Subject: Servo motor for our belt axes, 10,000 a year

Hello,

We build belt and feeder axes for a large packaging machine maker. He reopens our prices every year, so we need a mid-priced AC servo motor whose cost holds. Cost matters a great deal, but not at the expense of field failures.

The motor must deliver 750 W on our 200 V drives: 2.39 N m up to 3,000 rpm, 7.16 N m at peak, and 750 W from 3,000 to 5,000 rpm. The drive gives 4.4 A continuously and 13.5 A at peak. It trips on overload. It needs absolute position within one turn, over 5 V and an RS-485 pair. We want flying leads with latching plugs and no brake.

It replaces motors on existing machines, so these sizes are fixed:
- 80 mm square flange, 70 h7 spigot 3 mm high, four holes for M6 on a 90 mm circle, with the bolts driven from behind
- shaft 19 h6, projecting 39 mm, keyway for a 6 mm key to DIN 6885, M6 thread in the end

The belt pulls with up to 390 N across the shaft, at worst at its end, and 150 N may act along it either way. A pushed-on pulley must not touch the flange.

There is 150 mm behind the mounting face, and 60 mm from the axis to the top of any fixed part. The leads may bend freely above that. The motor rides on a moving carriage, so please stay below 3.5 kg.

It works in air of up to 40 °C, on an aluminium plate of at least 250 x 250 x 6 mm. The machines are hosed down, so IP65 applies, with the shaft seal included. The winding must be class F.

We expect you to have what motor makers usually have: winding, machining, pressing and assembly in house, and outside suppliers for castings, forgings, profiles, sheet metal, plastics, rubber, electronics, heat treatment and coating.

Regards,
Purchasing, axis modules

---

**1. What the loads ask**

The belt load is worst at the shaft's end. With bearing centres 11 and 88.5 mm behind the mounting face, the span is 77.5 mm and the overhang 50 mm. The front bearing carries 390 × 127.5 / 77.5 = 642 N and the rear one 390 × 50 / 77.5 = 252 N. The front bearing therefore sits in the flange that bolts to the machine, and the large load never crosses the housing.

The other hard limits are torque from 4.4 A, heat through the flange, and water.

**2. Torque from 4.4 A**

I choose twelve teeth and ten poles, with one coil on each tooth. The bore and stack length are both 46 mm. Four coils of 38 turns in series make a phase. With an expected fundamental gap field of 0.9 T, the torque is 1.5 × 152 turns × 0.933 × 0.9 T × 0.046² m² × 6.22 A = 2.52 N m. Seal, bearings and iron take about 0.1 N m, which leaves 2.42 N m.

Eight poles are the usual alternative. Their winding factor is 0.866, so the same copper and field give 2.34 N m in the gap and 2.24 N m at the shaft, which is too little. They also cog 24 times a turn. Ten poles cog 60 times, so weakly that the rotor needs no skew.

Ten N45SH magnets, 3.5 mm thick in the middle, stand between ribs on the rotor core. At 5,000 rpm each pulls outward with 0.0138 kg × 524² × 0.0205 m = 78 N. Glue alone should not carry that in the heat, so an aramid band 0.2 mm thick is wound over them. It leaves 0.52 mm of air to the stator.

**3. A stator that opens outwards**

A one-piece stator is wound through its bore, and the winding nozzle needs slot room that then stays empty. Here the teeth stand on a thin inner ring and open outwards. Wound bobbins are pushed on, and a yoke ring is pressed over the tips.

The price is leakage: each 0.5 mm bridge saturates and shunts about 1 mWb per metre of stack, against 11 under a tooth pitch. I accept that for full slots and coils wound on the bench. The rearmost tooth sheet has bevelled tips to lead the yoke on.

Two layers of film part neighbouring coils. A ring-shaped board joins the 24 coil pins in star, so no coil is wired to the next by hand.

**4. Getting the heat out**

Copper loses 3 × 4.4² × 0.8 Ω × 1.41 when hot, or 65 W. With about 20 W in iron and magnets and 10 W in seal and bearings, 95 W must leave. Plate and motor offer about 0.17 m². At 10 W/m²K the frame settles near 95 °C, and the winding is estimated at 125 °C. A frame that hot burns at a touch, so the machine must guard the motor, and the hot-surface sign is printed on the nameplate.

The housing is an aluminium 6063 extrusion with 28 grooves. A die-cast can would need draft, and 1.5° over 81.5 mm costs 2.1 mm a side. A steel frame would weigh nearly three times the estimated 0.45 kg of housing and shields, which adds about 0.9 kg to the moving carriage.

The stator is shrunk in with 0.09 mm of interference. At a rise of 75 K the aluminium opens by about 0.06 mm, which leaves 0.03 mm of grip, less tolerances still to be set. A pin guides the stator in and backs up the fit.

**5. Corners for the customer's bolts**

M6 heads of 10 mm on a 90 mm circle reach to 26.8 mm from the centre planes. A housing notched at 26.7 mm, like rear shield and cover, would clear them by only 0.12 mm. The bolts have (6.6 − 6) / 2 = 0.3 mm of play in their holes and cannot be centred, since the machine's threads decide where they stand, and the housing can turn by 0.19 mm on its M4 screws. Its notches therefore stand at 26 mm. That leaves 0.82 − 0.3 − 0.19 = 0.33 mm a side, and the profile is ordered to within 0.3 mm there.

Rear shield and cover stay at 26.7 mm, since the shield has only about 1 mm of wall beside its screw heads. The bolts go in ahead of them, from the corner, and a driver reaches them straight from behind. The M4 screws that hold the frame stand in the lobes beside the notches, where the housing keeps about 2.1 mm of wall.

**6. Shaft and bearings**

The front bearing is a 6204, held both ways by shoulders and retaining rings. The rear one is a 6002 that slides under an 80 N wave washer. Over the span, at 75 K, aluminium grows 0.07 mm more than steel. Two fixed bearings would take that as thrust.

With 642 N across and 230 N along, the 6204 (12.7 kN) has a rating life of about 22,000 h at 3,000 rpm under constant full load. Its grease may set a shorter one, to be worked out at 111 °C.

The shaft is C45. Its most stressed section is the 19 mm groove at the front bearing: 390 N × 43 mm / 673 mm³ = 25 MPa in bending, before the notch effect. A step at 5.5 mm stops the pulley 2.5 mm ahead of the spigot.

Both bearing seats are aluminium and loosen with heat, so each has an O-ring that keeps the outer ring from creeping round.

**7. Position sensing in a hot, greasy place**

An optical disc is finer, but it needs clean air and a close gap. I use a magnet on the shaft's tail, 1 mm from a sensing chip. The board runs at about 100 °C, or 116 °C on a shiny plate, so its parts are rated for 125 °C; to be tested. A moulded base centres the board in the rear shield.

**8. Keeping water out**

- Each housing joint has an O-ring inside its screw circle.
- A lip seal lies flush in the spigot.
- Gaskets under cover and hood are squeezed from 1 to 0.8 mm. Steel sleeves under the screws set that gap, since plastic would creep.
- The hood's screw holes are blind.
- The power lead is held by a crimped hexagon between two ribs, so a pull does not reach the rubber. A crimped ring does the same for the encoder lead.

**9. Making 10,000 a year**

This volume pays for dies and moulds.

- Flange and rear shield: die-cast A380, with only seats, registers and faces turned. Walls are drafted and cored.
- Housing: extruded, sawn, anodised and then bored, so that bare registers earth it.
- Laminations: M400-50A, 0.5 mm, stamped and bonded, 92 sheets to a stack.
- Cover, hood, clamp and encoder base: moulded in glass-filled nylon or PBT. Bobbins: moulded in glass-filled PPS.
- Hood gasket and power grommet: compression moulded. Cover gasket, films and nameplate: die cut.
- Shaft: turned, milled, seal track hardened, fits ground.
- Balance rings: stamped brass. Magnet carrier: turned brass. Encoder board: FR4. Connection board: FR5.
- Bought: bearings, seal, rings, magnets, screws, sleeves, plugs and contacts.

**10. Assembly and service**

1. Push the wound bobbins onto the teeth, press on the yoke, solder the board and impregnate.
2. Warm the housing and drop the stator in from the front.
3. Lay on the hood with its lead and connect the phases while the rear is open. The earth core is long enough for the rear shield to lie alongside.
4. Screw on the rear shield, then the hood.
5. Guide in the rotor, already mounted in the flange, and press in the seal.
6. Fit magnet carrier, encoder base and board, then cover, clamp and plugs.

The encoder is reached by four cover screws. Its wires take one turn round the base, which gives slack to lift the cover off. For the front bearing, the motor must leave the machine, because the flange screws lie under the mounting face.

**11. Check against the brief**

- Rated torque: 2.42 N m expected against 2.39. A margin of 1% is thin, so this is to be tested. On a bare, shiny plate it is missed: the magnets, 16 K hotter, lose about 2%, which leaves 2.37 N m. The stack must grow or the plate be coated.
- Peak torque: about 7.6 N m expected against 7.16, but without saturation, which must be worked out first; to be tested.
- 750 W at 5,000 rpm: needs an estimated 185 V of the 200 V; to be tested, once the heat at this speed and the drive's voltage at low mains are known.
- Shaft loads: met for strength. With a notch factor of 4 the shaft sees 100 MPa, against some 250 MPa for C45 in rotating bending; the front bearing carries 642 N of a static 6.5 kN.
- Flange and shaft interfaces: the flange's is met for plain M6 heads. They clear the housing by 0.82 mm, and play, turn and profile tolerance together take up to 0.79 mm of it. Knurled heads, up to 10.22 mm wide, take 0.11 mm more, so the notches must go 0.1 mm deeper. Washers wider than the heads do not fit. The shaft's is open: the 19 h6 fit takes up 33.5 of the 39 mm; a pushed-on pulley stops there, 2.5 mm ahead of the spigot. The buyer must say if his pulleys allow it.
- Length: met, 133 of 150 mm. Height: met, 53.4 of 60 mm from the axis.
- Mass: about 2.4 kg by adding up the parts, with 2.75 kg allowed for, against 3.5; to be weighed.
- IP65: to be tested. The plugs are not sealed and must lie dry or be replaced by sealed ones.
- Class F: met by the materials; the temperature is to be tested. Class F means 155 °C. The wire is class H, and films and resin are class F. The bobbins are glass-filled PPS, since PBT would be at its limit, and the connection board is FR5 rated for 155 °C, since FR4 stands only 130 °C or so. The winding is estimated at 125 °C, or 141 °C on a bare, shiny plate. Class F allows a motor without a fan a mean of 150 °C in air of 40 °C, which leaves 9 K, so the plate should be coated. On the shiny plate the frame comes to about 95 + 141 − 125 = 111 °C, more than nitrile stands for long, so the shaft seal, the bearings' own seals and the O-rings are fluororubber, and the gaskets and grommets silicone. All of these cost more.
- Position signal: provided; accuracy to be tested.
- Leads: met, with latching plugs and no brake.
- Cost: not costed; quotes are needed before release.

Weak spots that stay open:
- An inward thrust above the 80 N preload shifts the shaft by the front bearing's own play and, once the warm seat has loosened, by another 0.05 mm at the retaining ring. Whether the axes bear this is to be asked.
- The seal's track is 19.8 mm, so that the bearing passes it unharmed. That is below the h11 tolerance usual for a 20 mm seal, so the lip presses more lightly; the seal's maker must confirm the fit, and the IP65 test must cover it.
- The winding has no temperature sensor and relies on the drive's overload trip, which must be matched to its heating.

design.py (build123d, millimetres) builds the pieces and their assembly, and ends with product, the parts list, where each made piece names the folder of its shop programs. Its other words: bodies: what moves as one, the first standing still; joins: how the copies of a body hold; joints: a tree, each at 0 in the pose drawn; flexible: thin and springy; cables: drawn only; order: each copy with the way it comes from, and how far; show: about six seconds of the product at work; stands: false if it is held, hung or bolted down; mounted: what a wall, door or bench holds; set: formed after fitting; in_place: wound, tied or threaded where it sits; carries: the load of its use; yearly: how many are made in a year; spec: the ratings, loads, sizes and flows of such a product; drives: what moves each axis. Part 1 of 2:

FILE: design.py
"""AC servo motor, 750 W, 200 V, 80 mm flange, with a magnetic absolute encoder and flying leads.

Round pieces are built about z, which runs from the mounting face to the rear; y is up.
"""
from math import acos, cos, hypot, radians, sin, tan

from build123d import *


# Frame: a square with notched corners, common to housing, rear shield and cover
FRAME, NOTCH, NOTCH_R, LOBE_R = 80, 26.7, 39.8, 3  # the notches pass the 10 mm heads of the M6 mounting bolts
BOLT_ROOM = 0.7  # the housing's notches are deeper by this, for the bolts' play, the housing's turn on its screws and the profile's tolerance
HALF = FRAME / 2
TIE_R, TIE_ANGLE = 41, 58  # the M4 screws stand like a pinwheel, one in a lobe of each face
COVER_R, COVER_ANGLE = 40.3, 121  # cover screws, in the other four lobes
LEAD_IN = 0.5
CAST_DRAFT, CORE_DRAFT, MOULD_DRAFT, ROOT_R = 1.5, 5, 1, 0.6

# Threads: pitch, tap drill, clearance hole
PITCH = {3: 0.5, 4: 0.7, 6: 1.0}
TAP_DRILL = {3: 2.5, 4: 3.3, 6: 5.0}
CLEAR = {3: 3.4, 4: 4.5, 6: 6.6}
TAPPING_D, TAPPING_L, TAPPING_PILOT, TAPPING_CLEAR, TAPPING_DEPTH = 2.2, 8, 1.8, 2.4, 7

# Front flange: 80 mm servo flange, spigot 70 h7, four holes for M6 on a 90 circle
FLANGE_T, EAR_T, FLANGE_CORNER, EAR_W, EAR_R, EAR_DRAFT, EAR_EDGE = 9.5, 7.5, 7.5, 14.3, 6, 8, 0.8
SPIGOT_D, SPIGOT_H, BOLT_CIRCLE = 70, 3, 90
POCKETS, POCKET_IN, POCKET_OUT, POCKET_RIB, POCKET_CORNER, POCKET_DEPTH = 6, 24.5, 32.5, 3, 3.3, 4.5
TIE_BORE, TIE_SINK, TIE_L = 8, 4.5, 12
FRONT_WEB, FRONT_BOSS_D, FRONT_BOSS_END = 4.5, 54, 21.5
HOLLOW_R, HOLLOW_ANGLE, HOLLOW_D, HOLLOW_DEPTH = 41.5, 122, 5, 6  # cored in the lobes' backs
SEAL_D, SEAL_W, THROAT_D, RELIEF_D = 35, 5, 31, 40  # lip seal 20 x 35 x 5
SEAL_END = SEAL_W - SPIGOT_H

# Registers of both shields, each with an O-ring
LIP_H, LIP_WALL, REGISTER_PLAY = 4.5, 2.75, 0.02
CORD, GLAND_AT, GLAND_W, GLAND_DEPTH = 1.5, 1, 2, 1.2  # squeezed 20%, in a groove filled to 74%

# Bearings (bore, outside, width) and their rings
FRONT_BEARING, REAR_BEARING = (20, 47, 14), (15, 32, 9)  # 6204 locked, 6002 floating
FRONT_BEARING_Z, REAR_BEARING_Z = 4, 84
JOURNAL_OVER, SEAT_FIT, SLIDE_PLAY = 0.01, 0.02, 0.02  # journals k5, front seat N6, rear seat G6, for sealed bearings of clearance C3
FRONT_BEARING_END, REAR_BEARING_END = FRONT_BEARING_Z + FRONT_BEARING[2], REAR_BEARING_Z + REAR_BEARING[2]
BORE_RING_T, BORE_GROOVE_D, BORE_GROOVE_W = 1.75, 49.5, 1.85  # DIN 472, 47
SHAFT_RING_T, SHAFT_GROOVE_D, SHAFT_GROOVE_W = 1.2, 19, 1.3  # DIN 471, 20
RING_PLAY = 0.05
BORE_GROOVE_Z, SHAFT_GROOVE_Z = FRONT_BEARING_END - RING_PLAY, FRONT_BEARING_Z + RING_PLAY - SHAFT_GROOVE_W
WAVE_T, WAVE_SQUEEZE = 0.4, 0.3  # the washer is 3 high when free and gives 80 N in its gap of 1.6; drawn 0.3 over the gap
# An O-ring keeps each outer ring from creeping round in the warm aluminium; the rear one is greased and squeezed only 11%, so that its ring slides
FRONT_CREEP_Z, CREEP_Z, CREEP_DEPTH = FRONT_BEARING_Z + FRONT_BEARING[2] / 2, REAR_BEARING_Z + REAR_BEARING[2] / 2, 1.32

# Housing
HOUSING_L = 81.5
HOUSING_END = FLANGE_T + HOUSING_L
STATOR_SEAT, REAR_REGISTER = 75, 70  # the stator goes in from the front, up to the step between the two
GROOVE_W, GROOVE_PITCH, GROOVE_FIRST, GROOVE_ROOT_R, GROOVE_DEEPEST, FIN_TIP = 2.2, 3.5, 8.2, 39, 6.5, 0.35
SIDE_GROOVES = (3, 5)  # toward the screw lobe and away from it
TOP_SKIPS = 2  # the nameplate's land takes the place of two grooves each way
FLUTE_PITCH, FLUTE_W, FLUTE_DEPTH = 0.7, 0.46, 0.15
TIE_THREAD, TIE_DRILL = 12, 15
LEAD_SLOT, NECK_WALL = (10.5, 5.6), 1  # under the hood, lined by the gasket's neck
HOOD_THREAD, HOOD_DRILL = 5, 5.75  # the screws enter 3.5; blind, so that no water follows them in
PIN_D, PIN_L, PIN_Y, PIN_FIT, PIN_PLAY = 3, 4, 36, 0.02, 0.2  # a pin under the nameplate guides the stator in, and holds it when the housing is hot
DOWEL_D, DOWEL_L, DOWEL_IN, DOWEL_R, DOWEL_FIT = 2, 6, 3.5, 37.6, 0.06  # a spring pin below clocks the rear shield
PLATE, PLATE_Y = (20, 41, 0.2), 38

# Rear shield
SHIELD_T, SHIELD_BORE, SHIELD_SINK = 6.6, 7.5, 4.2
SHIELD_END = HOUSING_END + SHIELD_T
REAR_WEB, REAR_BOSS_D, REAR_BOSS_Z = 3, 38, 83
COVER_LIP_D, COVER_LIP_H, PILOT_D = 69.5, 2.5, 20
STUD_R, STUD_D, STUD_Z, RIBS, RIB_W = 26, 7, 0.6, 6, 2.5  # tapped bosses and ribs inside
BASE_ANGLES, EARTH_ANGLE = (0, 180), 300
PEG_R, PEG_HOLE, PEG_DEPTH = 18, 2.5, 2  # a peg clocks the encoder base
WAVE_GAP = SHIELD_END - REAR_WEB - REAR_BEARING_END
LUG_T, LUG_REACH, LUG_BARREL, LOCK_T = 0.8, 10, 3.4, 0.4

# Encoder cover and its cable clamp
GASKET_T, GASKET_GAP, GASKET_BORE = 1, 0.8, 69.8  # squeezed 20%, and 10 to 30% over a moulding's flatness
LIMITER_D, LIMITER_BORE, LIMITER_L, LIMITER_FIT = 4.5, 3.2, 4, 0.05  # the screws of cover and hood clamp steel sleeves, which set the gaskets' gap
SCREW_SEAT, GASKET_HOLE, WASHER = LIMITER_L - GASKET_GAP, LIMITER_D + 0.1, (3.2, 6, 0.5)
COVER_Z, COVER_L, COVER_WALL, COVER_EDGE = SHIELD_END + GASKET_GAP, 34.6, 2.2, 1
COVER_WELL, COVER_BOSS, COVER_TUBE, COVER_SCREW_L = 6.4, 10, 7, 10
PAD_W, PAD_L, PAD_H, PAD_SLOPE = 20, 11.5, 2.7, 2.5
CLAMP_T, CLAMP_SCREW_X, CLAMP_SINK, SIGNAL_HOLE = 3.4, 7, 0.6, 6
BUSH_D, BUSH_H, BUSH_SEAT, PAD_RIB, PAD_PILOT = 8.5, 3, 2.5, (4, 1.7), 5.6

# Power hood
HOOD_W, HOOD_L, HOOD_H, HOOD_Y, HOOD_WALL = 30, 23, 12.6, 81.5, 2
HOOD_TOP_W, HOOD_SKIRT, HOOD_BACK, HOOD_TOP_L = 17, 2.6, 5.8, 16
HOOD_SCREW_X, HOOD_RECESS, HOOD_SCREW_L, RECESS_EDGE = 11.3, 6.6, 8, 0.4
HOOD_Z, OUTLET_H = FRAME + GASKET_GAP, 5.2
OUTLET_W, GROMMET_SQUEEZE, GROMMET_COLLAR, GROMMET_END = 8.4, 0.25, (14.4, 10.4), -7.6
HOOD_RIB, HOOD_RIB_DRAFT, HOOD_ROOT_R, HOOD_COLUMN, HOOD_ROOM_W = 1.4, 0.5, 0.4, 9.6, 24
HOOD_RIB_Y = 7  # this rib presses the gasket ahead of the joint between housing and shield
# A hexagon crimped on the jacket lies in a pocket between two ribs, which take pull, push and twist
ANCHOR_AF, ANCHOR_D, ANCHOR_L, ANCHOR_PLAY, ANCHOR_SLOT = 9, 10, 2.5, 0.3, 6.6
ANCHOR_Y = GROMMET_END + HOOD_RIB + (ANCHOR_L + ANCHOR_PLAY) / 2

# Stator: 12 teeth on a bridged inner ring, and a yoke ring pressed over their tips
CORE_STEEL = "electrical steel M400-50A"  # of stator and rotor; its bonding varnish insulates the sheets
SHEET, SHEETS, STACK_Z, TEETH = 0.5, 92, 29, 12
STACK, HALF_SLOT = SHEET * SHEETS, 180 / TEETH
STACK_END, STACK_MID = STACK_Z + STACK, STACK_Z + STACK / 2
STATOR_BORE, BRIDGE, TOOTH_W, TOOTH_ROOT, YOKE_IN, TOOTH_TIP = 46, 0.5, 5.7, 23.7, 33.7, 34.5
SHRINK_FIT, TIP_FIT, ROOT_LAND, ENTRY_BEVEL = 0.09, 0.02, 0.6, 0.3

# Bobbins and their insulation
BOBBIN_PLAY, STACK_PLAY, CRUSH = 0.15, 0.5, 0.03  # over a moulding's tolerance, and over half a sheet either way; four ribs grip the tooth
BOBBIN_H, BOBBIN_WALL, BOBBIN_DRAFT = YOKE_IN - TOOTH_ROOT - 0.1, 0.8, 0.6
INNER_END, OUTER_END, COIL_END, BARREL_END = (STACK / 2 + beyond for beyond in (4.4, 6.5, 5.85, 1.55))
FILM_T, FILM_R, FILM_PLAY, FILM_L = 0.2, 0.2, 0.05, STACK + 12
INNER_FLAP_X, OUTER_FLAP_X, FLAP_PLAY = 4.3, 5.5, 0.2  # the flaps lap both flanges: 2.8 or more of creepage from wire to iron
FLANGE_TOP = BOBBIN_H - FILM_T - FILM_PLAY
BLOCK_H, BLOCK_START, START_GROOVE = 1.5, STACK / 2 + 1, 1  # the terminal block, and the groove for the start lead
COIL_PIN_D, COIL_PIN_L, COIL_PIN_IN, COIL_PIN_FIT, COIL_PIN_X = 1, 6.5, 2.5, 0.08, 2.8
COIL_PIN_Z = (BOBBIN_WALL - BLOCK_H) / 2
# Four coils in series a phase, in star, 0.8 ohm cold; nested layers of 10, 9, 10, 7 and 4 would hold 40 turns that bow by 0.15.
# At its rating, on a 250 x 250 x 6 plate in air of 40 C, the motor sheds 95 W (copper 65, iron and magnets 20, seal and bearings 10):
# frame 95 C, magnets 115 C, winding 125 C. The shaft then gives 2.42 N m at 4.4 A and 7.6 N m at 13.5 A;
# 35 V between lines per 1000 rpm, and 185 V for 750 W at 5000 rpm.
TURNS, WIRE, ENAMELLED = 38, 0.71, 0.79

# Connection board: it rests on the bobbins' ends and joins their pins
LINK_BORE, LINK_D, LINK_T, LINK_HOLE, LINK_NOTCH, LINK_Z = 39.2, 67.2, 1.2, 1.3, 2, STACK_MID + OUTER_END
TERMINAL_R, TERMINAL_D, TERMINAL_BARREL, TERMINAL_REACH = 28.6, 2.4, 4.5, 6.2
TERMINALS = ((32, -1), (70, -1), (110, 1))  # U, V, W: the angle of the mouth, and the way round to the pin
LEAD_Z = LINK_Z + LINK_T + TERMINAL_D / 2  # the cores come down behind the winding, in the plane of their terminals

# Rotor: 10 poles, which cog so little against 12 teeth that they need no skew
POLES, CORE_D, CORE_BORE, CORE_FIT = 10, 37.5, 22, 0.04
MAGNET_T, MAGNET_CROWN, GLUE, BAND_T, POLE_RIB = 3.5, 19, 0.03, 0.2, (0.8, 0.7)
MAGNET_L, MAGNET_PLAY = STACK - 0.8, 0.15  # they stand on the front ring, end short of the rear one on the shortest stack, and clear the ribs
CROWN_CENTRE = CORE_D / 2 + GLUE + MAGNET_T - MAGNET_CROWN
BALANCE_D, BALANCE_T, BALANCE_FIT, BALANCE_HOLES, BALANCE_HOLE_D, BALANCE_HOLE_R = 42, 2, 0.09, 12, 3, 16

# Shaft: end 19 h6, keyway for a 6 x 6 key to DIN 6885, M6 centre thread to DIN 332
SHAFT_D, SHAFT_OUT, SHAFT_STEP, RAMP = 19, 39, 5.5, 30  # a hub that is pushed home stops on the step, clear of spigot and seal
TRACK_D, TRACK_END = 19.8, 1  # the seal's track is smaller than the journal, so that the bearing passes without scoring it
KEY_W, KEY_L, KEY_DEPTH, KEY_ANGLE = 6, 25, 3.5, 111
END_THREAD, END_DRILL, END_SINK = 20, 25, 7.6
COLLAR_D, COLLAR_END, CORE_SEAT_END = 26, STACK_Z - BALANCE_T, STACK_END + BALANCE_T + 1
REAR_SHOULDER_D, NECK_D, NECK_Z, TAIL_D, TAIL_Z, TAIL_END = 19.5, 12, 94, 8, 101, 110
TAIL_PLAY, FLAT_DEPTH, FLAT_L = 0.02, 0.6, 7

# Encoder
CARRIER_D, CARRIER_L, SET_SCREW_Z, SET_SCREW_L = 15, 13, 5, 4
TARGET_D, TARGET_T, TARGET_SINK, SENSOR_GAP, SENSOR_H = 10, 2.5, 2, 1, 1.2
TARGET_Z = TAIL_Z + CARRIER_L - TARGET_SINK
BOARD_D, BOARD_T, BOARD_Z = 40, 1.6, TARGET_Z + TARGET_T + SENSOR_GAP + SENSOR_H
BOARD_SCREW_R, BOARD_SCREW_ANGLES = 16.8, (30, 150, 255)  # uneven, so that the board goes in one way only
BASE_WALL, BASE_H, BASE_POST, BASE_EAR, BASE_PILOT_H = 2, BOARD_Z - SHIELD_END, 4.4, 8, 2
PILOT_PLAY, BOARD_PLAY = 0.12, 0.25
SOCKET, SOCKET_Y, SOCKET_PITCH = (12, 9.4, 6.4), 7, 2  # Molex DuraClik, 4 ways, side entry

# Leads and plugs
POWER_D, SIGNAL_D, POWER_CORE, SIGNAL_CORE = 6.2, 5.5, 1.8, 1.1
POWER_PLUG = dict(pitch=(6.2, 6.2), body=(15, 14.5, 14), tower=(5.7, 5.7, 13), pin=3.2, latch=3.6)
SIGNAL_PLUG = dict(pitch=(4, 6.2), body=(8.6, 11, 6.5), tower=(4.2, 4.6, 11.5), pin=2.2, latch=2.6, retainer=0.3)
CONTACT_AT, MARKER_D, MARKER_L = 3.5, 3.2, 7
STOP_WALL, STOP_L, STOP_PLAY = 0.8, 2, 0.5  # a ring crimped on the encoder's jacket, inside, takes a pull on the lead
SLEEVE_WALL, POWER_SLEEVE_L, SIGNAL_SLEEVE_L, TIE_W, TIE_T = 0.5, 30, 18, 2.5, 0.9

UP = (Align.CENTER, Align.CENTER, Align.MIN)
DOWN = (Align.CENTER, Align.CENTER, Align.MAX)
FLIP = Rot(0, 180, 0)


def lean(height, angle):
    return height * tan(radians(angle))


def polar(r, angle, z=0.0):
    return Vector(r * cos(radians(angle)), r * sin(radians(angle)), z)


def outline(points, plane=Plane.XZ):
    """A closed polygon; in the default plane, the half section (r, z) of a round piece."""
    with BuildSketch(plane) as sketch:
        with BuildLine():
            Polyline(*points, close=True)
        make_face()
    return sketch.sketch


def drafted(sketch, height, angle):
    """The sketch, which lies square to z, raised by height with walls that lean in by angle."""
    solids = []
    for face in sketch.faces():
        start, way = face.center().Z, 1 if height > 0 else -1
        with BuildPart() as prism:
            extrude(face, amount=abs(height), dir=(0, 0, way))
            draft(prism.faces().filter_by(Axis.Z, reverse=True), Plane((0, 0, start), z_dir=(0, 0, way)), angle)
        solids.append(prism.solid())
    return solids


def edges_at(part, z):
    return part.edges().filter_by(lambda e: all(abs(e.position_at(t).Z - z) < 1e-3 for t in (0, 0.5, 1)))


def corners(part, above):
    """The edges higher than z = above at which two faces meet at an angle."""
    normals = {}
    for face in part.faces():
        for edge in face.edges():
            normals.setdefault(edge, []).append(face.normal_at(edge @ 0.5))
    return [edge for edge, pair in normals.items() if (edge @ 0.5).Z > above and len(pair) == 2 and pair[0].get_angle(pair[1]) > 20]


def frame_outline(inset=0.0, deeper=0.0):
    """The notched square, drawn in by inset, with its notches cut deeper."""
    half, notch, arc, lobe = HALF - inset, NOTCH - inset - deeper, NOTCH_R - inset - deeper, LOBE_R - inset - deeper
    with BuildSketch() as sketch:
        Circle(arc)
        Rectangle(2 * half, 2 * half, mode=Mode.INTERSECT)
        RectangleRounded(2 * half, 2 * notch, lobe)
        RectangleRounded(2 * notch, 2 * half, lobe)
        fillet([v for v in sketch.vertices() if abs(hypot(v.X, v.Y) - arc) < 1e-4], LOBE_R)
    return sketch.sketch


def register(d, root, way, stock):
    """Half section of a locating lip on z = root, with its O-ring groove and lead-in; with stock, as it is cast."""
    r, floor = (d - REGISTER_PLAY) / 2, d / 2 - GLAND_DEPTH
    turned = [(r, 0), (r, GLAND_AT), (floor, GLAND_AT), (floor, GLAND_AT + GLAND_W), (r, GLAND_AT + GLAND_W), (r, LIP_H - LEAD_IN), (r - LEAD_IN, LIP_H)]
    cast = [(r + 3 * stock, 0), (r + 2.4 * stock, stock), (r + 1.6 * stock, 1.4 * stock), (r + 1.2 * stock, 2.2 * stock), (r + 0.6 * stock, LIP_H)]
    return outline([(x, root + way * h) for x, h in (*(cast if stock else turned), (0, LIP_H), (0, 0))])


def ring_room(boss_d, boss_end, lip_d, lip_end, floor):
    """Half section of the cored ring between a bearing boss and a locating lip."""
    lip = lip_d / 2 - LIP_WALL
    inner = boss_d / 2 + lean(abs(boss_end - floor), CORE_DRAFT / 2)
    outer = lip - lean(abs(lip_end - floor), CORE_DRAFT)
    with BuildSketch(Plane.XZ) as sketch:
        with BuildLine():
            Polyline((boss_d / 2, boss_end), (inner, floor), (outer, floor), (lip, lip_end), (lip, boss_end), close=True)
        make_face()
        fillet([v for v in sketch.vertices() if abs(v.Y - floor) < 1e-6], 1)
    return sketch.sketch


def pocket_outline():
    """The spigot's pockets: a ring parted by ribs."""
    with BuildSketch(Plane.XY.offset(-SPIGOT_H - 1)) as sketch:
        Circle(POCKET_OUT + 0.1)
        Circle(POCKET_IN - 0.1, mode=Mode.SUBTRACT)
        for k in range(POCKETS // 2):
            Rectangle(FRAME, POCKET_RIB - 0.2, rotation=(k + 0.5) * 360 / POCKETS, mode=Mode.SUBTRACT)
        fillet(sketch.vertices(), POCKET_CORNER)
    return sketch.sketch


def flange_casting(stock=0.0):
    """The flange without bore and holes, with stock on the faces that are turned."""
    spigot, floor, square = SPIGOT_D / 2, POCKET_DEPTH - SPIGOT_H, FRAME + 2 * lean(stock, CAST_DRAFT)
    rim = [(spigot + 0.6 * stock, -SPIGOT_H - stock)] if stock else [(spigot - LEAD_IN, -SPIGOT_H), (spigot, LEAD_IN - SPIGOT_H)]
    root = [(spigot + 1.1 * stock, -2 * stock), (spigot + 1.4 * stock, -1.3 * stock), (spigot + 2.1 * stock, -stock)] if stock else [(spigot, 0)]
    with BuildPart() as casting:
        with BuildSketch(Plane.XY.offset(-stock)):
            RectangleRounded(square, square, FLANGE_CORNER)
        extrude(amount=FLANGE_T + 2 * stock, taper=CAST_DRAFT)
        # the ears are thinner, to make room for the bolt heads
        with BuildSketch(Plane.XY.offset(FLANGE_T + 1), mode=Mode.PRIVATE) as ears:
            with GridLocations(FRAME, FRAME, 2, 2):
                RectangleRounded(2 * EAR_W, 2 * EAR_W, EAR_R)
        add([ear.fillet(ROOT_R, edges_at(ear, EAR_T)) for ear in drafted(ears.sketch, EAR_T - FLANGE_T - 1, EAR_DRAFT)], mode=Mode.SUBTRACT)
        revolve(outline([(0, 0), (0, -SPIGOT_H - stock), *rim, *root]), Axis.Z)
        fillet([e for e in edges_at(casting, EAR_T) if max(abs((e @ 0.5).X), abs((e @ 0.5).Y)) > HALF - FLANGE_CORNER / 3], EAR_EDGE)
        # bearing boss and register
        with Locations((0, 0, FLANGE_T)):
            Cylinder(STATOR_SEAT / 2 - 2 * LIP_WALL, FRONT_BOSS_END - FLANGE_T, align=UP)
        revolve(register(STATOR_SEAT, FLANGE_T, 1, stock), Axis.Z)
        revolve(ring_room(FRONT_BOSS_D, FRONT_BOSS_END, STATOR_SEAT, FLANGE_T + LIP_H, FRONT_WEB), Axis.Z, mode=Mode.SUBTRACT)
        with Locations((0, 0, FLANGE_T - HOLLOW_DEPTH)), PolarLocations(HOLLOW_R, 4, HOLLOW_ANGLE):
            Cone(HOLLOW_D / 2 - lean(HOLLOW_DEPTH + 1, CORE_DRAFT), HOLLOW_D / 2, HOLLOW_DEPTH + 1, align=UP, mode=Mode.SUBTRACT)
        add(drafted(pocket_outline(), POCKET_DEPTH + 1, CORE_DRAFT), mode=Mode.SUBTRACT)
        fillet(edges_at(casting, floor), 1)
    return casting.part


def flange_bore():
    """(r, z) from the front: seal seat, throat, a relief that clears the inner ring, bearing seat."""
    seal, throat, seat, relief = SEAL_D / 2, THROAT_D / 2, (FRONT_BEARING[1] - SEAT_FIT) / 2, FRONT_BEARING_Z - 0.5
    return [(seal + 0.3, -SPIGOT_H), (seal, 0.3 - SPIGOT_H), (seal, SEAL_END), (throat, SEAL_END), (throat, relief), (RELIEF_D / 2, relief),
            (RELIEF_D / 2, FRONT_BEARING_Z), (seat, FRONT_BEARING_Z), (seat, FRONT_BOSS_END - LEAD_IN), (seat + LEAD_IN, FRONT_BOSS_END)]


def make_front_flange():
    with BuildPart() as flange:
        add(flange_casting())
        revolve(outline([(0, -SPIGOT_H), *flange_bore(), (0, FRONT_BOSS_END)]), Axis.Z, mode=Mode.SUBTRACT)
        with Locations((0, 0, BORE_GROOVE_Z)):
            Cylinder(BORE_GROOVE_D / 2, BORE_GROOVE_W, align=UP, mode=Mode.SUBTRACT)
        with Locations((0, 0, FRONT_CREEP_Z)):
            Cylinder(FRONT_BEARING[1] / 2 + GLAND_DEPTH, GLAND_W, mode=Mode.SUBTRACT)
        with PolarLocations(BOLT_CIRCLE / 2, 4, 45):
            Hole(CLEAR[6] / 2)
        with PolarLocations(TIE_R, 4, TIE_ANGLE):
            Hole(CLEAR[4] / 2)
            Cylinder(TIE_BORE / 2, TIE_SINK, align=UP, mode=Mode.SUBTRACT)
    return flange.part


def grooves(top):
    """Middle and depth of each cooling groove of one face; the screw lobe lies toward +x."""
    skip = TOP_SKIPS if top else 0
    middles = [way * (GROOVE_FIRST + k * GROOVE_PITCH) for way, count in zip((1, -1), SIDE_GROOVES) for k in range(skip, count)]
    return [(x, min(HALF - (GROOVE_ROOT_R ** 2 - x ** 2) ** 0.5 - 0.2, GROOVE_DEEPEST)) for x in middles]


def flutes(top):
    """Where the fine flutes of one face and its notch lie, each with y pointing out of the metal."""
    lobe = GROOVE_FIRST + (SIDE_GROOVES[0] - 1) * GROOVE_PITCH + GROOVE_W / 2 + 1
    places = [Location((lobe + k * FLUTE_PITCH, HALF)) for k in range(9)]
    places += [] if top else [Location((k * FLUTE_PITCH, HALF)) for k in range(-8, 9)]
    wall = [HALF - LOBE_R - 0.5 - k * FLUTE_PITCH for k in range(8)]
    notch, arc = NOTCH - BOLT_ROOM, NOTCH_R - BOLT_ROOM
    places += [Location((notch, y), -90) for y in wall] + [Location((x, notch)) for x in wall]
    return places + [Location(polar(arc, 45 + k), k - 45) for k in (-1, 0, 1)]


def housing_section():
    with BuildSketch() as section:
        add(frame_outline(deeper=BOLT_ROOM))
        with Locations(*[Rot(0, 0, 90 * face) * Pos(x, HALF - depth) for face in range(4) for x, depth in grooves(face == 0)]):
            RectangleRounded(GROOVE_W, 2 * GROOVE_DEEPEST, GROOVE_W / 2 - 0.25, align=(Align.CENTER, Align.MIN), mode=Mode.SUBTRACT)
        tips = [v for v in section.vertices() if max(abs(v.X), abs(v.Y)) > HALF - 1e-4 and min(abs(v.X), abs(v.Y)) < NOTCH - LOBE_R - 0.1]
        fillet(tips, FIN_TIP)
        with Locations(*[Rot(0, 0, 90 * face) * place for face in range(4) for place in flutes(face == 0)]):
            Polygon((0, -FLUTE_DEPTH), (FLUTE_W * 0.7, FLUTE_DEPTH * 0.4), (-FLUTE_W * 0.7, FLUTE_DEPTH * 0.4), align=None, mode=Mode.SUBTRACT)
    return section.sketch


def housing_bore():
    """(r, z) from the front: the stator's seat, its shoulder and the rear register, each with a lead-in."""
    seat, rear, shoulder = STATOR_SEAT / 2, REAR_REGISTER / 2, STACK_END - FLANGE_T
    return [(seat + LEAD_IN, 0), (seat, 2 * LEAD_IN), (seat, shoulder), (rear + LEAD_IN, shoulder), (rear, shoulder + LEAD_IN),
            (rear, HOUSING_L - 2 * LEAD_IN), (rear + LEAD_IN, HOUSING_L)]


def make_housing():
    with BuildPart() as housing:
        extrude(housing_section(), amount=HOUSING_L)
        revolve(outline([(0, 0), *housing_bore(), (0, HOUSING_L)]), Axis.Z, mode=Mode.SUBTRACT)
        for z, align in ((0, UP), (HOUSING_L, DOWN)):
            with Locations((0, 0, z)), PolarLocations(TIE_R, 4, TIE_ANGLE):
                Cylinder(4 / 2, TIE_THREAD, align=align, mode=Mode.SUBTRACT)
                Cylinder(TAP_DRILL[4] / 2, TIE_DRILL, align=align, mode=Mode.SUBTRACT)
        with Locations((0, -DOWEL_R, HOUSING_L)):
            Hole(DOWEL_D / 2, DOWEL_IN)
        top = Plane((0, HALF, -FLANGE_T), x_dir=(-1, 0, 0), z_dir=(0, 1, 0))
        with BuildSketch(top):
            with Locations((0, LEAD_Z)):
                SlotOverall(*LEAD_SLOT)
        extrude(amount=-HALF / 2, mode=Mode.SUBTRACT)
        with Locations(top):
            with Locations((0, PIN_Y)):
                Hole((PIN_D - PIN_FIT) / 2, HALF / 2)
            with Locations((-HOOD_SCREW_X, HOOD_Y), (HOOD_SCREW_X, HOOD_Y)):
                CounterBoreHole(TAP_DRILL[3] / 2, 3 / 2, HOOD_THREAD, HOOD_DRILL)
    return housing.part


def shield_room():
    """The cored ring inside the rear shield, round its ribs and tapped bosses"""
    floor = SHIELD_T - REAR_WEB
    with BuildPart() as room:
        revolve(ring_room(REAR_BOSS_D, REAR_BOSS_Z - HOUSING_END, REAR_REGISTER, -LIP_H, floor), Axis.Z)
        with BuildSketch(Plane.XY.offset(floor + 0.5), mode=Mode.PRIVATE) as ribs:
            with PolarLocations(STUD_R, RIBS):
                Rectangle((REAR_REGISTER - REAR_BOSS_D) / 2, RIB_W + 0.5)
        add(drafted(ribs.sketch, STUD_Z - floor, 1.5 * CORE_DRAFT), mode=Mode.SUBTRACT)
        with Locations(*[polar(STUD_R, angle, STUD_Z) for angle in (*BASE_ANGLES, EARTH_ANGLE)]):
            Cone(STUD_D / 2, STUD_D / 2 + lean(floor, 1.5 * CORE_DRAFT), floor, align=UP, mode=Mode.SUBTRACT)
        fillet(corners(room.part, STUD_Z + ROOT_R), ROOT_R)
    return room.part


def shield_casting(stock=0.0):
    """The rear shield without bore and holes."""
    lip, top = COVER_LIP_D / 2, SHIELD_T + COVER_LIP_H
    with BuildPart() as casting:
        add(drafted(Pos(0, 0, -stock) * frame_outline(-lean(stock, CAST_DRAFT)), SHIELD_T + stock, CAST_DRAFT))
        Cylinder(REAR_REGISTER / 2 - 2 * LIP_WALL, HOUSING_END - REAR_BOSS_Z, align=DOWN)
        revolve(register(REAR_REGISTER, 0, -1, stock), Axis.Z)
        add(shield_room(), mode=Mode.SUBTRACT)
        revolve(outline([(lip, SHIELD_T), (lip - 0.15, top - LEAD_IN), (lip - 0.15 - LEAD_IN, top), (lip - 2.2, top), (lip - 3, SHIELD_T)]), Axis.Z)
    return casting.part


def shield_bore():
    """(r, z) from the front: the floating bearing's seat, then the encoder's pilot."""
    floor, boss, seat, pilot = SHIELD_T - REAR_WEB, REAR_BOSS_Z - HOUSING_END, (REAR_BEARING[1] + SLIDE_PLAY) / 2, PILOT_D / 2
    return [(seat + LEAD_IN, boss), (seat, boss + LEAD_IN), (seat, floor), (pilot, floor), (pilot, SHIELD_T - LEAD_IN), (pilot + LEAD_IN, SHIELD_T)]


def make_rear_shield():
    with BuildPart() as shield:
        add(shield_casting())
        revolve(outline([(0, REAR_BOSS_Z - HOUSING_END), *shield_bore(), (0, SHIELD_T)]), Axis.Z, mode=Mode.SUBTRACT)
        with Locations((0, 0, CREEP_Z - HOUSING_END)):
            Cylinder(REAR_BEARING[1] / 2 + CREEP_DEPTH, GLAND_W, mode=Mode.SUBTRACT)
        with Locations((0, -DOWEL_R, 0)):
            Cylinder((DOWEL_D + PIN_PLAY) / 2, DOWEL_L - DOWEL_IN + 0.5, align=UP, mode=Mode.SUBTRACT)
        with Locations((0, 0, SHIELD_T)):
            with Locations((0, PEG_R)):
                Hole(PEG_HOLE / 2, PEG_DEPTH)
            with Locations(*[polar(STUD_R, angle) for angle in (*BASE_ANGLES, EARTH_ANGLE)]):
                Hole(3 / 2)
            with PolarLocations(TIE_R, 4, TIE_ANGLE):
                CounterBoreHole(CLEAR[4] / 2, SHIELD_BORE / 2, SHIELD_SINK)
            with PolarLocations(COVER_R, 4, COVER_ANGLE):
                Hole(3 / 2)
    return shield.part


def cover_room():
    """The cover's hollow, round its four screw wells and four tubes that press the gasket shut over the shield's screws"""
    deep = COVER_L - COVER_WALL
    with BuildPart() as room:
        add(drafted(frame_outline(COVER_WALL), deep, MOULD_DRAFT))
        for r, angle in ((COVER_R, COVER_ANGLE), (TIE_R, TIE_ANGLE)):
            with PolarLocations(r, 4, angle):
                Cone(COVER_BOSS / 2, COVER_BOSS / 2 + lean(deep, 0.6), deep, align=UP, mode=Mode.SUBTRACT)
        with PolarLocations(TIE_R, 4, TIE_ANGLE):
            Cone(COVER_TUBE / 2, COVER_TUBE / 2 - lean(deep, MOULD_DRAFT), deep, align=UP)
        # ribs under the pad give the clamp's screws their depth
        with BuildSketch(Plane.XY.offset(deep), mode=Mode.PRIVATE) as ribs:
            with Locations((-CLAMP_SCREW_X, HALF - COVER_WALL), (CLAMP_SCREW_X, HALF - COVER_WALL)):
                RectangleRounded(PAD_RIB[0] + 2 * lean(deep, 0.6), 2 * (PAD_RIB[1] + lean(deep, 0.6)), 1)
        add(drafted(ribs.sketch, -deep, 0.6), mode=Mode.SUBTRACT)
    return Part([solid.fillet(ROOT_R, corners(solid, 1)) for solid in room.solids()])


def make_encoder_cover():
    """Its mouth is z = 0."""
    top = HALF + PAD_H
    with BuildPart() as pad:
        extrude(outline([(HALF - 1, 0), (top, 0), (top, PAD_L), (HALF - 1, PAD_L + PAD_SLOPE * (PAD_H + 1) / PAD_H)], Plane.YZ), amount=PAD_W, both=True)
        extrude(outline([(-PAD_W / 2, 0), (PAD_W / 2, 0), (PAD_W / 2 - lean(PAD_W, MOULD_DRAFT), PAD_W), (lean(PAD_W, MOULD_DRAFT) - PAD_W / 2, PAD_W)]),
                amount=FRAME, both=True, mode=Mode.INTERSECT)
    with BuildPart() as cover:
        add(drafted(frame_outline(), COVER_L, MOULD_DRAFT))
        fillet(cover.edges().group_by(Axis.Z)[-1], COVER_EDGE)
        add(pad.part)
        add(cover_room(), mode=Mode.SUBTRACT)
        with PolarLocations(COVER_R, 4, COVER_ANGLE):
            Cylinder((LIMITER_D - LIMITER_FIT) / 2, SCREW_SEAT, align=UP, mode=Mode.SUBTRACT)
            with Locations((0, 0, SCREW_SEAT)):
                Cone(COVER_WELL / 2, COVER_WELL / 2 + lean(COVER_L, 0.55), COVER_L - SCREW_SEAT, align=UP, mode=Mode.SUBTRACT)
        with Locations(Plane((0, top, PAD_L / 2), x_dir=(1, 0, 0), z_dir=(0, 1, 0))):
            CounterBoreHole(SIGNAL_HOLE / 2, BUSH_D / 2, BUSH_SEAT, depth=PAD_H + COVER_WALL + 1)
            with Locations((-CLAMP_SCREW_X, 0), (CLAMP_SCREW_X, 0)):
                Hole(TAPPING_PILOT / 2, PAD_PILOT)
    return cover.part


def make_cable_clamp():
    with BuildPart() as clamp:
        with BuildSketch():
            RectangleRounded(PAD_W, PAD_L, 0.6)
        extrude(amount=CLAMP_T, taper=MOULD_DRAFT)
        fillet(clamp.edges().group_by(Axis.Z)[-1], 0.4)
        with Locations((0, 0, CLAMP_T)):
            CounterSinkHole((SIGNAL_D + 0.3) / 2, (SIGNAL_D + 1.3) / 2, counter_sink_angle=90)
            with Locations((-CLAMP_SCREW_X, 0), (CLAMP_SCREW_X, 0)):
                CounterBoreHole(TAPPING_CLEAR / 2, 4.4 / 2, CLAMP_SINK)
    return clamp.part


def hood_body(inset):
    """The hood's solid, drawn in by inset: sloped sides and a sloped back on a low skirt."""
    w, l, h, knee = HOOD_W / 2 - inset, HOOD_L / 2 - inset, HOOD_H - inset, inset * 0.3
    top_w, top_back, skirt, back = HOOD_TOP_W / 2 - inset / 2, HOOD_TOP_L - HOOD_L / 2 - inset * 0.4, HOOD_SKIRT - knee, HOOD_BACK - knee
    with BuildPart() as body:
        extrude(outline([(-w, 0), (w, 0), (w - lean(skirt, 2), skirt), (top_w, h), (-top_w, h), (lean(skirt, 2) - w, skirt)]), amount=HOOD_L, both=True)
        extrude(outline([(-l, 0), (l, 0), (l - lean(back, 2), back), (top_back, h), (lean(h, 2) - l, h)], Plane.YZ), amount=HOOD_W, both=True, mode=Mode.INTERSECT)
        fillet([e for e in body.edges() if e.center().Z > 0.1], 0.7)
    return body.part


def hood_room():
    """The hood's hollow, round two screw columns, the anchor's pocket, whose front rib backs up the grommet, and the sealing rib"""
    pocket = ANCHOR_AF + ANCHOR_PLAY, ANCHOR_L + ANCHOR_PLAY
    with BuildPart() as room:
        add(hood_body(HOOD_WALL))
        with BuildSketch(mode=Mode.PRIVATE) as ribs:
            with GridLocations(2 * HOOD_SCREW_X, 0, 2, 1):
                Circle(HOOD_COLUMN / 2)
            with Locations((0, GROMMET_END + HOOD_RIB / 2), (0, HOOD_RIB_Y)):
                Rectangle(HOOD_W + HOOD_COLUMN, HOOD_RIB)
            with Locations((0, (GROMMET_END + HOOD_RIB_Y) / 2)), GridLocations(HOOD_ROOM_W + HOOD_COLUMN, 0, 2, 1):
                Rectangle(HOOD_COLUMN, HOOD_RIB_Y - GROMMET_END)
            with Locations((0, ANCHOR_Y)):
                with Locations((0, (pocket[1] + HOOD_RIB) / 2)):
                    Rectangle(HOOD_W, HOOD_RIB)
                Rectangle(pocket[0] + 2 * HOOD_RIB, pocket[1])
                Rectangle(*pocket, mode=Mode.SUBTRACT)
        add(drafted(ribs.sketch, HOOD_H, -HOOD_RIB_DRAFT), mode=Mode.SUBTRACT)
    with BuildPart() as hollow:
        add([solid.fillet(HOOD_ROOT_R, corners(solid, 0.2)) for solid in room.solids()])
        extrude(arch(GROMMET_END - 1, ANCHOR_SLOT), amount=-GROMMET_END, dir=(0, 1, 0))
    return hollow.part


def arch(y, width, more=0.0):
    """A passage's outline at y: round over the cable and open below, larger by more."""
    r = width / 2 + more
    foot = r + lean(OUTLET_H, 2)
    with BuildSketch(Plane.XZ.offset(-y)) as sketch:
        with BuildLine():
            Polyline((-r, OUTLET_H), (-foot, -more), (foot, -more), (r, OUTLET_H))
            ThreePointArc((r, OUTLET_H), (0, OUTLET_H + r), (-r, OUTLET_H))
        make_face()
    return sketch.sketch


def outlet_slot():
    with BuildPart() as slot:
        extrude(arch(-HOOD_L / 2 - 1, OUTLET_W), amount=HOOD_WALL + 2, dir=(0, 1, 0))
    return slot.part


def make_power_hood():
    """It stands on z = 0, with the outlet toward -y."""
    with BuildPart() as hood:
        add(hood_body(0))
        with BuildSketch(Plane.XY.offset(HOOD_H), mode=Mode.PRIVATE) as recesses:
            with GridLocations(2 * HOOD_SCREW_X + HOOD_W, 0, 2, 1):
                SlotCenterToCenter(HOOD_W, HOOD_RECESS + 2 * lean(HOOD_H - SCREW_SEAT, MOULD_DRAFT))
        add([recess.fillet(HOOD_ROOT_R / 2, edges_at(recess, SCREW_SEAT)) for recess in drafted(recesses.sketch, SCREW_SEAT - HOOD_H, MOULD_DRAFT)], mode=Mode.SUBTRACT)
        fillet(corners(hood.part, SCREW_SEAT + 1), RECESS_EDGE)
        add([hood_room(), outlet_slot()], mode=Mode.SUBTRACT)
        with GridLocations(2 * HOOD_SCREW_X, 0, 2, 1):
            Cylinder((LIMITER_D - LIMITER_FIT) / 2, SCREW_SEAT, align=UP, mode=Mode.SUBTRACT)
    return hood.part


def make_power_grommet():
    """In the hood's frame: the hood squeezes its neck round the cable, and its collar keeps it in place."""
    front = lean(OUTLET_H, 2) - HOOD_L / 2
    with BuildPart() as grommet:
        extrude(arch(front, OUTLET_W, GROMMET_SQUEEZE), amount=GROMMET_END - front, dir=(0, 1, 0))
        with BuildSketch(Plane.XZ.offset(-GROMMET_END)):
            with Locations((0, -GROMMET_SQUEEZE)):
                RectangleRounded(*GROMMET_COLLAR, 1.5, align=(Align.CENTER, Align.MIN))
        extrude(amount=GROMMET_END - front - HOOD_WALL - 0.1)
        with Locations(Plane((0, front, OUTLET_H), z_dir=(0, 1, 0))):
            Hole(POWER_D / 2)
    return grommet.part


def make_cover_gasket():
    with BuildPart() as gasket:
        with BuildSketch():
            add(frame_outline(0.1))
            Circle(GASKET_BORE / 2, mode=Mode.SUBTRACT)
            with PolarLocations(COVER_R, 4, COVER_ANGLE):
                Circle(GASKET_HOLE / 2, mode=Mode.SUBTRACT)
        extrude(amount=GASKET_T)
    return gasket.part


def make_hood_gasket():
    """Its neck lines the housing's slot, so that the cores touch no metal edge"""
    with BuildPart() as gasket:
        with BuildSketch():
            RectangleRounded(HOOD_W + 0.2, HOOD_L, 0.7)
            with GridLocations(2 * HOOD_SCREW_X, 0, 2, 1):
                Circle(GASKET_HOLE / 2, mode=Mode.SUBTRACT)
        extrude(amount=GASKET_T)
        with BuildSketch(Plane((0, LEAD_Z - HOOD_Y, 0))):
            SlotOverall(*LEAD_SLOT)
        extrude(amount=REAR_REGISTER / 2 - HALF)
        with BuildSketch(Plane((0, LEAD_Z - HOOD_Y, 0))):
            SlotOverall(*(size - 2 * NECK_WALL for size in LEAD_SLOT))
        extrude(amount=HALF, both=True, mode=Mode.SUBTRACT)
        fillet(min(gasket.faces().sort_by(Axis.Z)[-1].inner_wires(), key=lambda wire: abs(wire.center().X)).edges(), NECK_WALL / 2)
    return gasket.part


def make_nameplate():
    with BuildPart() as plate:
        with BuildSketch():
            RectangleRounded(*PLATE[:2], 1)
        extrude(amount=PLATE[2])
    return plate.part


def shaft_profile():
    """The shaft's outside as (r, z), from the output end to the tail."""
    end, front, rear = SHAFT_D / 2, (FRONT_BEARING[0] + JOURNAL_OVER) / 2, (REAR_BEARING[0] + JOURNAL_OVER) / 2
    track, core, tail, c = TRACK_D / 2, (CORE_BORE + CORE_FIT) / 2, (TAIL_D - TAIL_PLAY) / 2, LEAD_IN
    return [(end - c, -SHAFT_OUT), (end, c - SHAFT_OUT), (end, -SHAFT_STEP), (track, lean(track - end, 90 - RAMP) - SHAFT_STEP),
            (track, TRACK_END), (front, TRACK_END + lean(front - track, 90 - RAMP)), (front, FRONT_BEARING_END),
            (COLLAR_D / 2 - c, FRONT_BEARING_END), (COLLAR_D / 2, FRONT_BEARING_END + c), (COLLAR_D / 2, COLLAR_END), (core, COLLAR_END),
            (core, CORE_SEAT_END - 2 * c), (core - c, CORE_SEAT_END), (REAR_SHOULDER_D / 2, CORE_SEAT_END), (REAR_SHOULDER_D / 2, REAR_BEARING_Z),
            (rear, REAR_BEARING_Z), (rear, NECK_Z - 2 * c), (rear - c, NECK_Z), (NECK_D / 2, NECK_Z), (NECK_D / 2, TAIL_Z), (tail, TAIL_Z),
            (tail, TAIL_END - c), (tail - c, TAIL_END)]


def make_shaft():
    """The keyway and the tail's flat lie toward +y; the core seat is knurled."""
    groove = SHAFT_GROOVE_Z + SHAFT_GROOVE_W
    with BuildPart() as shaft:
        revolve(outline([(0, -SHAFT_OUT), *shaft_profile(), (0, TAIL_END)]), Axis.Z)
        revolve(outline([(SHAFT_GROOVE_D / 2, groove), (SHAFT_GROOVE_D / 2, groove - SHAFT_GROOVE_W), (COLLAR_D, groove - SHAFT_GROOVE_W), (COLLAR_D, groove)]),
                Axis.Z, mode=Mode.SUBTRACT)
        with Locations(Plane((0, 0, -SHAFT_OUT), z_dir=(0, 0, -1))):
            CounterSinkHole(6 / 2, END_SINK / 2, END_THREAD, 90)
            Hole(TAP_DRILL[6] / 2, END_DRILL)
        with BuildSketch(Plane.XZ.offset(KEY_DEPTH - SHAFT_D / 2)):
            with Locations((0, -SHAFT_OUT)):
                SlotOverall(2 * KEY_L, KEY_W, rotation=90)
        extrude(amount=-KEY_W, mode=Mode.SUBTRACT)
        with Locations((0, TAIL_D / 2 - FLAT_DEPTH, TAIL_END)):
            Box(TAIL_D, TAIL_D, FLAT_L, align=(Align.CENTER, Align.MIN, Align.MAX), mode=Mode.SUBTRACT)
    return shaft.part


def around(points, count):
    """The points, repeated evenly round the axis."""
    return [[Vector(p).rotate(Axis.Z, k * 360 / count) for p in points] for k in range(count)]


def make_tooth_lamination():
    w, step = TOOTH_W / 2, 360 / TEETH
    tooth = [polar(STATOR_BORE / 2 + BRIDGE, -step / 2), (TOOTH_ROOT, -w - ROOT_LAND), (TOOTH_ROOT, -w), (YOKE_IN, -w), (TOOTH_TIP + TIP_FIT, 0),
             (YOKE_IN, w), (TOOTH_ROOT, w), (TOOTH_ROOT, w + ROOT_LAND), polar(STATOR_BORE / 2 + BRIDGE, step / 2)]
    with BuildPart() as lamination:
        with BuildSketch():
            with BuildLine():
                for p in around(tooth, TEETH):
                    Polyline(*p[:4])
                    ThreePointArc(*p[3:6])
                    Polyline(*p[5:])
            make_face()
            Circle(STATOR_BORE / 2, mode=Mode.SUBTRACT)
        extrude(amount=SHEET)
    return lamination.part


def make_entry_lamination():
    """The rearmost tooth sheet, whose bevelled tips lead the yoke on"""
    with BuildPart() as lamination:
        add(make_tooth_lamination())
        chamfer([e for e in edges_at(lamination, SHEET) if (e @ 0.5).length > YOKE_IN], ENTRY_BEVEL)
    return lamination.part


def make_yoke_lamination():
    w, corner = TOOTH_W / 2, lean(YOKE_IN, HALF_SLOT)
    with BuildPart() as lamination:
        with BuildSketch():
            Circle((STATOR_SEAT + SHRINK_FIT) / 2)
            with BuildLine():
                for p in around([(YOKE_IN, -corner), (YOKE_IN, -w), (TOOTH_TIP, 0), (YOKE_IN, w), (YOKE_IN, corner)], TEETH):
                    Line(*p[:2])
                    ThreePointArc(*p[1:4])
                    Line(*p[3:])
            make_face(mode=Mode.SUBTRACT)
            with Locations((0, HALF)):
                RectangleRounded(PIN_D + PIN_PLAY, 2 * (PIN_L + PIN_PLAY), 0.4, mode=Mode.SUBTRACT)
        extrude(amount=SHEET)
    return lamination.part

def slot_half(height, clear=3 * FILM_PLAY + FILM_T):
    """From a tooth's middle to a line that stands clear of the slot's middle, at a height above the root; unless given, just inside the film."""
    return lean(TOOTH_ROOT + height, HALF_SLOT) - clear / cos(radians(HALF_SLOT))


def bobbin_barrel():
    with BuildSketch() as sketch:
        RectangleRounded(TOOTH_W + 2 * (BOBBIN_WALL + BOBBIN_PLAY), 2 * BARREL_END, 1.6)
    return sketch.sketch


def pin_places(y):
    """Both coil pins in their bobbin's frame, pointing to the rear."""
    return [Location(Plane((x, y, COIL_PIN_Z), x_dir=(1, 0, 0), z_dir=(0, 1, 0))) for x in (-COIL_PIN_X, COIL_PIN_X)]


def make_bobbin():
    """z runs out along the tooth, y along the stack to the rear."""
    under = FLANGE_TOP - BOBBIN_WALL
    foot, inner, outer = slot_half(0), slot_half(BOBBIN_WALL), slot_half(under)
    crown, rib = lean(outer, BOBBIN_DRAFT), 0.45
    with BuildPart() as bobbin:
        extrude(outline([(-foot, 0), (foot, 0), (inner, BOBBIN_WALL), (0, BOBBIN_WALL + crown), (-inner, BOBBIN_WALL)]), amount=INNER_END, both=True)
        extrude(outline([(-outer, FLANGE_TOP), (outer, FLANGE_TOP), (outer, under), (0, under - crown), (-outer, under)]), amount=OUTER_END, both=True)
        fillet([e for e in bobbin.edges() if abs((e % 0.5).Z) > 0.9], 1.5)
        # a raised strip between the film's flaps takes the yoke, which rides up its ramps
        extrude(outline([(-OUTER_END, FLANGE_TOP), (OUTER_END, FLANGE_TOP), (OUTER_END - 2, BOBBIN_H), (2 - OUTER_END, BOBBIN_H)], Plane.YZ),
                amount=OUTER_FLAP_X - FLAP_PLAY, both=True)
        extrude(bobbin_barrel(), amount=FLANGE_TOP)
        with BuildSketch():
            flare = 2 * lean(BOBBIN_H, BOBBIN_DRAFT)
            Rectangle(TOOTH_W + BOBBIN_PLAY + flare, STACK + STACK_PLAY + flare)
        extrude(amount=BOBBIN_H, taper=BOBBIN_DRAFT, mode=Mode.SUBTRACT)
        with GridLocations(TOOTH_W + 2 * (rib - CRUSH), 2 * STACK / 3, 2, 2):
            Cone(rib - flare / 2, rib, BOBBIN_H, align=UP)
        # the terminal block
        with Locations((0, BLOCK_START)):
            Box(2 * (INNER_FLAP_X - FLAP_PLAY), INNER_END - BLOCK_START, BLOCK_H, align=(Align.CENTER, Align.MIN, Align.MAX))
        with Locations((0, BARREL_END)):
            Box(START_GROOVE, OUTER_END, 2 * BOBBIN_WALL, align=(Align.CENTER, Align.MIN, Align.MIN), mode=Mode.SUBTRACT)
        with Locations(*pin_places(INNER_END)):
            Hole(COIL_PIN_D / 2, COIL_PIN_IN)
    return bobbin.part


def make_coil():
    """The winding's envelope, in its bobbin's frame. The start lead lies in the groove, and both ends are wrapped on their pins and soldered."""
    low, high, r = BOBBIN_WALL + FILM_PLAY, FLANGE_TOP - BOBBIN_WALL - FILM_PLAY, WIRE / 2
    lead_y, lead_z = INNER_END + ENAMELLED, BOBBIN_WALL - r / 2
    with BuildPart() as coil:
        with BuildSketch(Plane.XY.offset(high), mode=Mode.PRIVATE) as top:
            half = slot_half(high)
            RectangleRounded(2 * half, 2 * COIL_END, half - 2)
        add(drafted(top.sketch, low - high, HALF_SLOT))
        extrude(bobbin_barrel(), amount=BOBBIN_H, mode=Mode.SUBTRACT)
        for way in (((0, BARREL_END + r, lead_z), (0, lead_y, lead_z), (-COIL_PIN_X, lead_y, COIL_PIN_Z)),
                    ((COIL_PIN_X, lead_y - 1, high - 2), (COIL_PIN_X, lead_y, low + 2), (COIL_PIN_X, lead_y, COIL_PIN_Z))):
            with BuildLine() as path:
                FilletPolyline(*way, radius=ENAMELLED)
            with BuildSketch(Plane(way[0], z_dir=path.line % 0)):
                Circle(r)
            sweep(path=path.line)
        with Locations(*pin_places(INNER_END)):
            Cylinder(COIL_PIN_D / 2 + ENAMELLED, 2 * ENAMELLED, align=UP)
            Cylinder(COIL_PIN_D / 2 + GLUE, 2 * ENAMELLED, align=UP, mode=Mode.SUBTRACT)
    return coil.part


def film_line():
    """(x, z) of the film's middle, in its bobbin's frame: inner flap, web, outer flap."""
    low, high, clear = -FILM_T / 2, FLANGE_TOP + FILM_T / 2, 2 * FILM_PLAY + FILM_T / 2
    return [(INNER_FLAP_X, low), (slot_half(low, clear), low), (slot_half(high, clear), high), (OUTER_FLAP_X, high)]


def make_phase_separator():
    """Self-adhesive film, stuck flat on one side of a coil and then folded round both flanges: it shuts the wire off from its neighbour and from the iron."""
    with BuildPart() as separator:
        with BuildSketch(Plane.XZ):
            with BuildLine():
                FilletPolyline(*film_line(), radius=FILM_R + FILM_T / 2)
            trace(line_width=FILM_T)
        extrude(amount=FILM_L / 2, both=True)
    return separator.part


def terminal_places():
    """The phase terminals on the connection board: the mouth's foot is the origin, and x points to the pin."""
    return [Rot(0, 0, angle) * Pos(TERMINAL_R, 0) * Rot(0, 0, 90 * way) for angle, way in TERMINALS]


def link_holes():
    """The connection board's holes: both pins of each coil in turn, then U, V and W."""
    pins = [Vector(TOOTH_ROOT + COIL_PIN_Z, x).rotate(Axis.Z, k * 360 / TEETH) for k in range(TEETH) for x in (-COIL_PIN_X, COIL_PIN_X)]
    return pins + [(place * Pos(TERMINAL_REACH, 0)).position for place in terminal_places()]


def make_connection_board():
    """Its tracks lie inside the laminate; the notch goes opposite the yoke's."""
    with BuildPart() as board:
        with BuildSketch():
            Circle(LINK_D / 2)
            Circle(LINK_BORE / 2, mode=Mode.SUBTRACT)
            with Locations((0, -LINK_D / 2)):
                Circle(LINK_NOTCH / 2, mode=Mode.SUBTRACT)
            with Locations(*link_holes()):
                Circle(LINK_HOLE / 2, mode=Mode.SUBTRACT)
        extrude(amount=LINK_T)
    return board.part


def make_rotor_lamination():
    with BuildPart() as lamination:
        with BuildSketch():
            Circle(CORE_D / 2)
            with PolarLocations(CORE_D / 2, POLES, 180 / POLES):
                Rectangle(2 * POLE_RIB[1], POLE_RIB[0])
            Circle(CORE_BORE / 2, mode=Mode.SUBTRACT)
        extrude(amount=SHEET)
    return lamination.part


def make_magnet():
    """A crowned arc, a little thinner at its edges, magnetised along its middle line; north and south poles alternate."""
    with BuildPart() as magnet:
        with BuildSketch():
            with Locations((CROWN_CENTRE, 0)):
                Circle(MAGNET_CROWN)
            Circle(CORE_D / 2 + GLUE, mode=Mode.SUBTRACT)
            apex = (POLE_RIB[0] / 2 + MAGNET_PLAY) / sin(radians(180 / POLES))
            with Locations((apex, 0)):
                Polygon((0, 0), polar(CORE_D, -180 / POLES), polar(CORE_D, 180 / POLES), align=None, mode=Mode.INTERSECT)
        extrude(amount=MAGNET_L)
    return magnet.part


def make_magnet_band():
    """Roving wound taut from crown to crown over the magnets."""
    with BuildPart() as band:
        for radius, mode in ((MAGNET_CROWN + BAND_T, Mode.ADD), (MAGNET_CROWN, Mode.SUBTRACT)):
            with BuildSketch():
                RegularPolygon(CROWN_CENTRE, POLES)
                offset(amount=radius)
            extrude(amount=MAGNET_L, mode=mode)
    return band.part


def make_balance_ring():
    """Its holes take the balancing putty."""
    with BuildPart() as ring:
        with BuildSketch():
            Circle(BALANCE_D / 2)
            Circle((CORE_BORE + CORE_FIT - BALANCE_FIT) / 2, mode=Mode.SUBTRACT)
            with PolarLocations(BALANCE_HOLE_R, BALANCE_HOLES):
                Circle(BALANCE_HOLE_D / 2, mode=Mode.SUBTRACT)
        extrude(amount=BALANCE_T)
    return ring.part


def make_magnet_carrier():
    r, bore, pocket, floor, c = CARRIER_D / 2, TAIL_D / 2, TARGET_D / 2 + GLUE, CARRIER_L - TARGET_SINK, 0.3
    with BuildPart() as carrier:
        revolve(outline([(bore + c, 0), (r - c, 0), (r, c), (r, CARRIER_L - c), (r - c, CARRIER_L), (pocket + c, CARRIER_L), (pocket, CARRIER_L - c),
                         (pocket, floor), (bore, floor), (bore, c)]), Axis.Z)
        with Locations(Plane((0, r, SET_SCREW_Z), z_dir=(0, 1, 0))):
            Hole(3 / 2, r)
    return carrier.part


def board_posts():
    return [Rot(0, 0, angle) * Pos(BOARD_SCREW_R, 0) for angle in BOARD_SCREW_ANGLES]


def make_encoder_base():
    """A cup that centres the board over the magnet; it stands on the shield at z = 0."""
    top, pilot = BASE_H + BOARD_T, (PILOT_D - PILOT_PLAY) / 2
    mouth = (BOARD_D + BOARD_PLAY) / 2
    inner, outer = mouth - lean(top - BASE_WALL, 0.55), mouth + BASE_WALL - 0.4
    with BuildPart() as base:
        with BuildSketch():
            SlotCenterToCenter(2 * STUD_R, BASE_EAR)
        extrude(amount=BASE_WALL)
        Cone(outer + lean(top, 0.55), outer, top, align=UP)
        revolve(outline([(0, 0), (pilot, 0), (pilot, LEAD_IN - BASE_PILOT_H), (pilot - LEAD_IN, -BASE_PILOT_H), (0, -BASE_PILOT_H)]), Axis.Z)
        with Locations((0, PEG_R)):
            Cone((PEG_HOLE - PILOT_PLAY) / 2 - 0.1, (PEG_HOLE - PILOT_PLAY) / 2, PEG_DEPTH - 0.5, align=DOWN)
        with Locations((0, 0, BASE_WALL)):
            Cone(inner, mouth, top - BASE_WALL, align=UP, mode=Mode.SUBTRACT)
        with BuildSketch(Plane.XY.offset(BASE_WALL)):
            with Locations(*board_posts()):
                Circle(BASE_POST / 2 + 0.2)
                Rectangle(mouth + 0.8 - BOARD_SCREW_R, BASE_POST + 0.4, align=(Align.MIN, Align.CENTER))
        extrude(amount=BASE_H - BASE_WALL, taper=0.55)
        fillet([e for e in corners(base.part, BASE_WALL / 2) if (e @ 0.5).Z < BASE_H - 1 and hypot((e @ 0.5).X, (e @ 0.5).Y) < mouth], ROOT_R)
        Cone(pilot - BASE_WALL, pilot - BASE_WALL + 0.1, 2 * BASE_WALL, mode=Mode.SUBTRACT)
        with GridLocations(2 * STUD_R, 0, 2, 1):
            Hole(CLEAR[3] / 2)
        with Locations(*board_posts()):
            Cone(1.4, 1.2, BASE_H - TAPPING_DEPTH - BASE_WALL, align=UP, mode=Mode.SUBTRACT)
            with Locations((0, 0, BASE_H)):
                Hole(TAPPING_PILOT / 2, TAPPING_DEPTH)
    return base.part


def make_encoder_board():
    """The parts stand on top, toward the magnet; the socket hangs below."""
    with BuildPart() as board:
        Cylinder(BOARD_D / 2, BOARD_T, align=UP)
        with Locations(*[FLIP * post for post in board_posts()]):
            Hole(TAPPING_CLEAR / 2)
    return board.part


# Bought parts

def make_ring(bore, outside, width, edge=0.0):
    with BuildPart() as ring:
        Cylinder(outside / 2, width, align=UP)
        if edge:
            chamfer(ring.edges().filter_by(GeomType.CIRCLE), edge)
        if bore:
            Hole(bore / 2)
    return ring.part


def make_bearing(size):
    """Inner and outer ring; the outer one carries balls and seals."""
    bore, outside, width = size
    split_d = bore + 0.32 * (outside - bore)
    return make_ring(bore, split_d, width), make_ring(split_d + 0.1, outside, width, 0.3)


def make_shaft_seal():
    """Its closed face looks outward at z = 0."""
    lip, r = TRACK_D / 2 - 0.2, SEAL_D / 2 + 0.1
    with BuildPart() as seal:
        revolve(outline([(lip + 1, 0), (r - 0.3, 0), (r, 0.3), (r, SEAL_W - 0.6), (r - 0.4, SEAL_W), (r - 1.8, SEAL_W), (r - 1.8, 1.4), (lip + 2.4, 1.4),
                         (lip + 2.6, 3.9), (lip + 0.8, 3.9), (lip, 3), (lip + 1, 1.2)]), Axis.Z)
    return seal.part
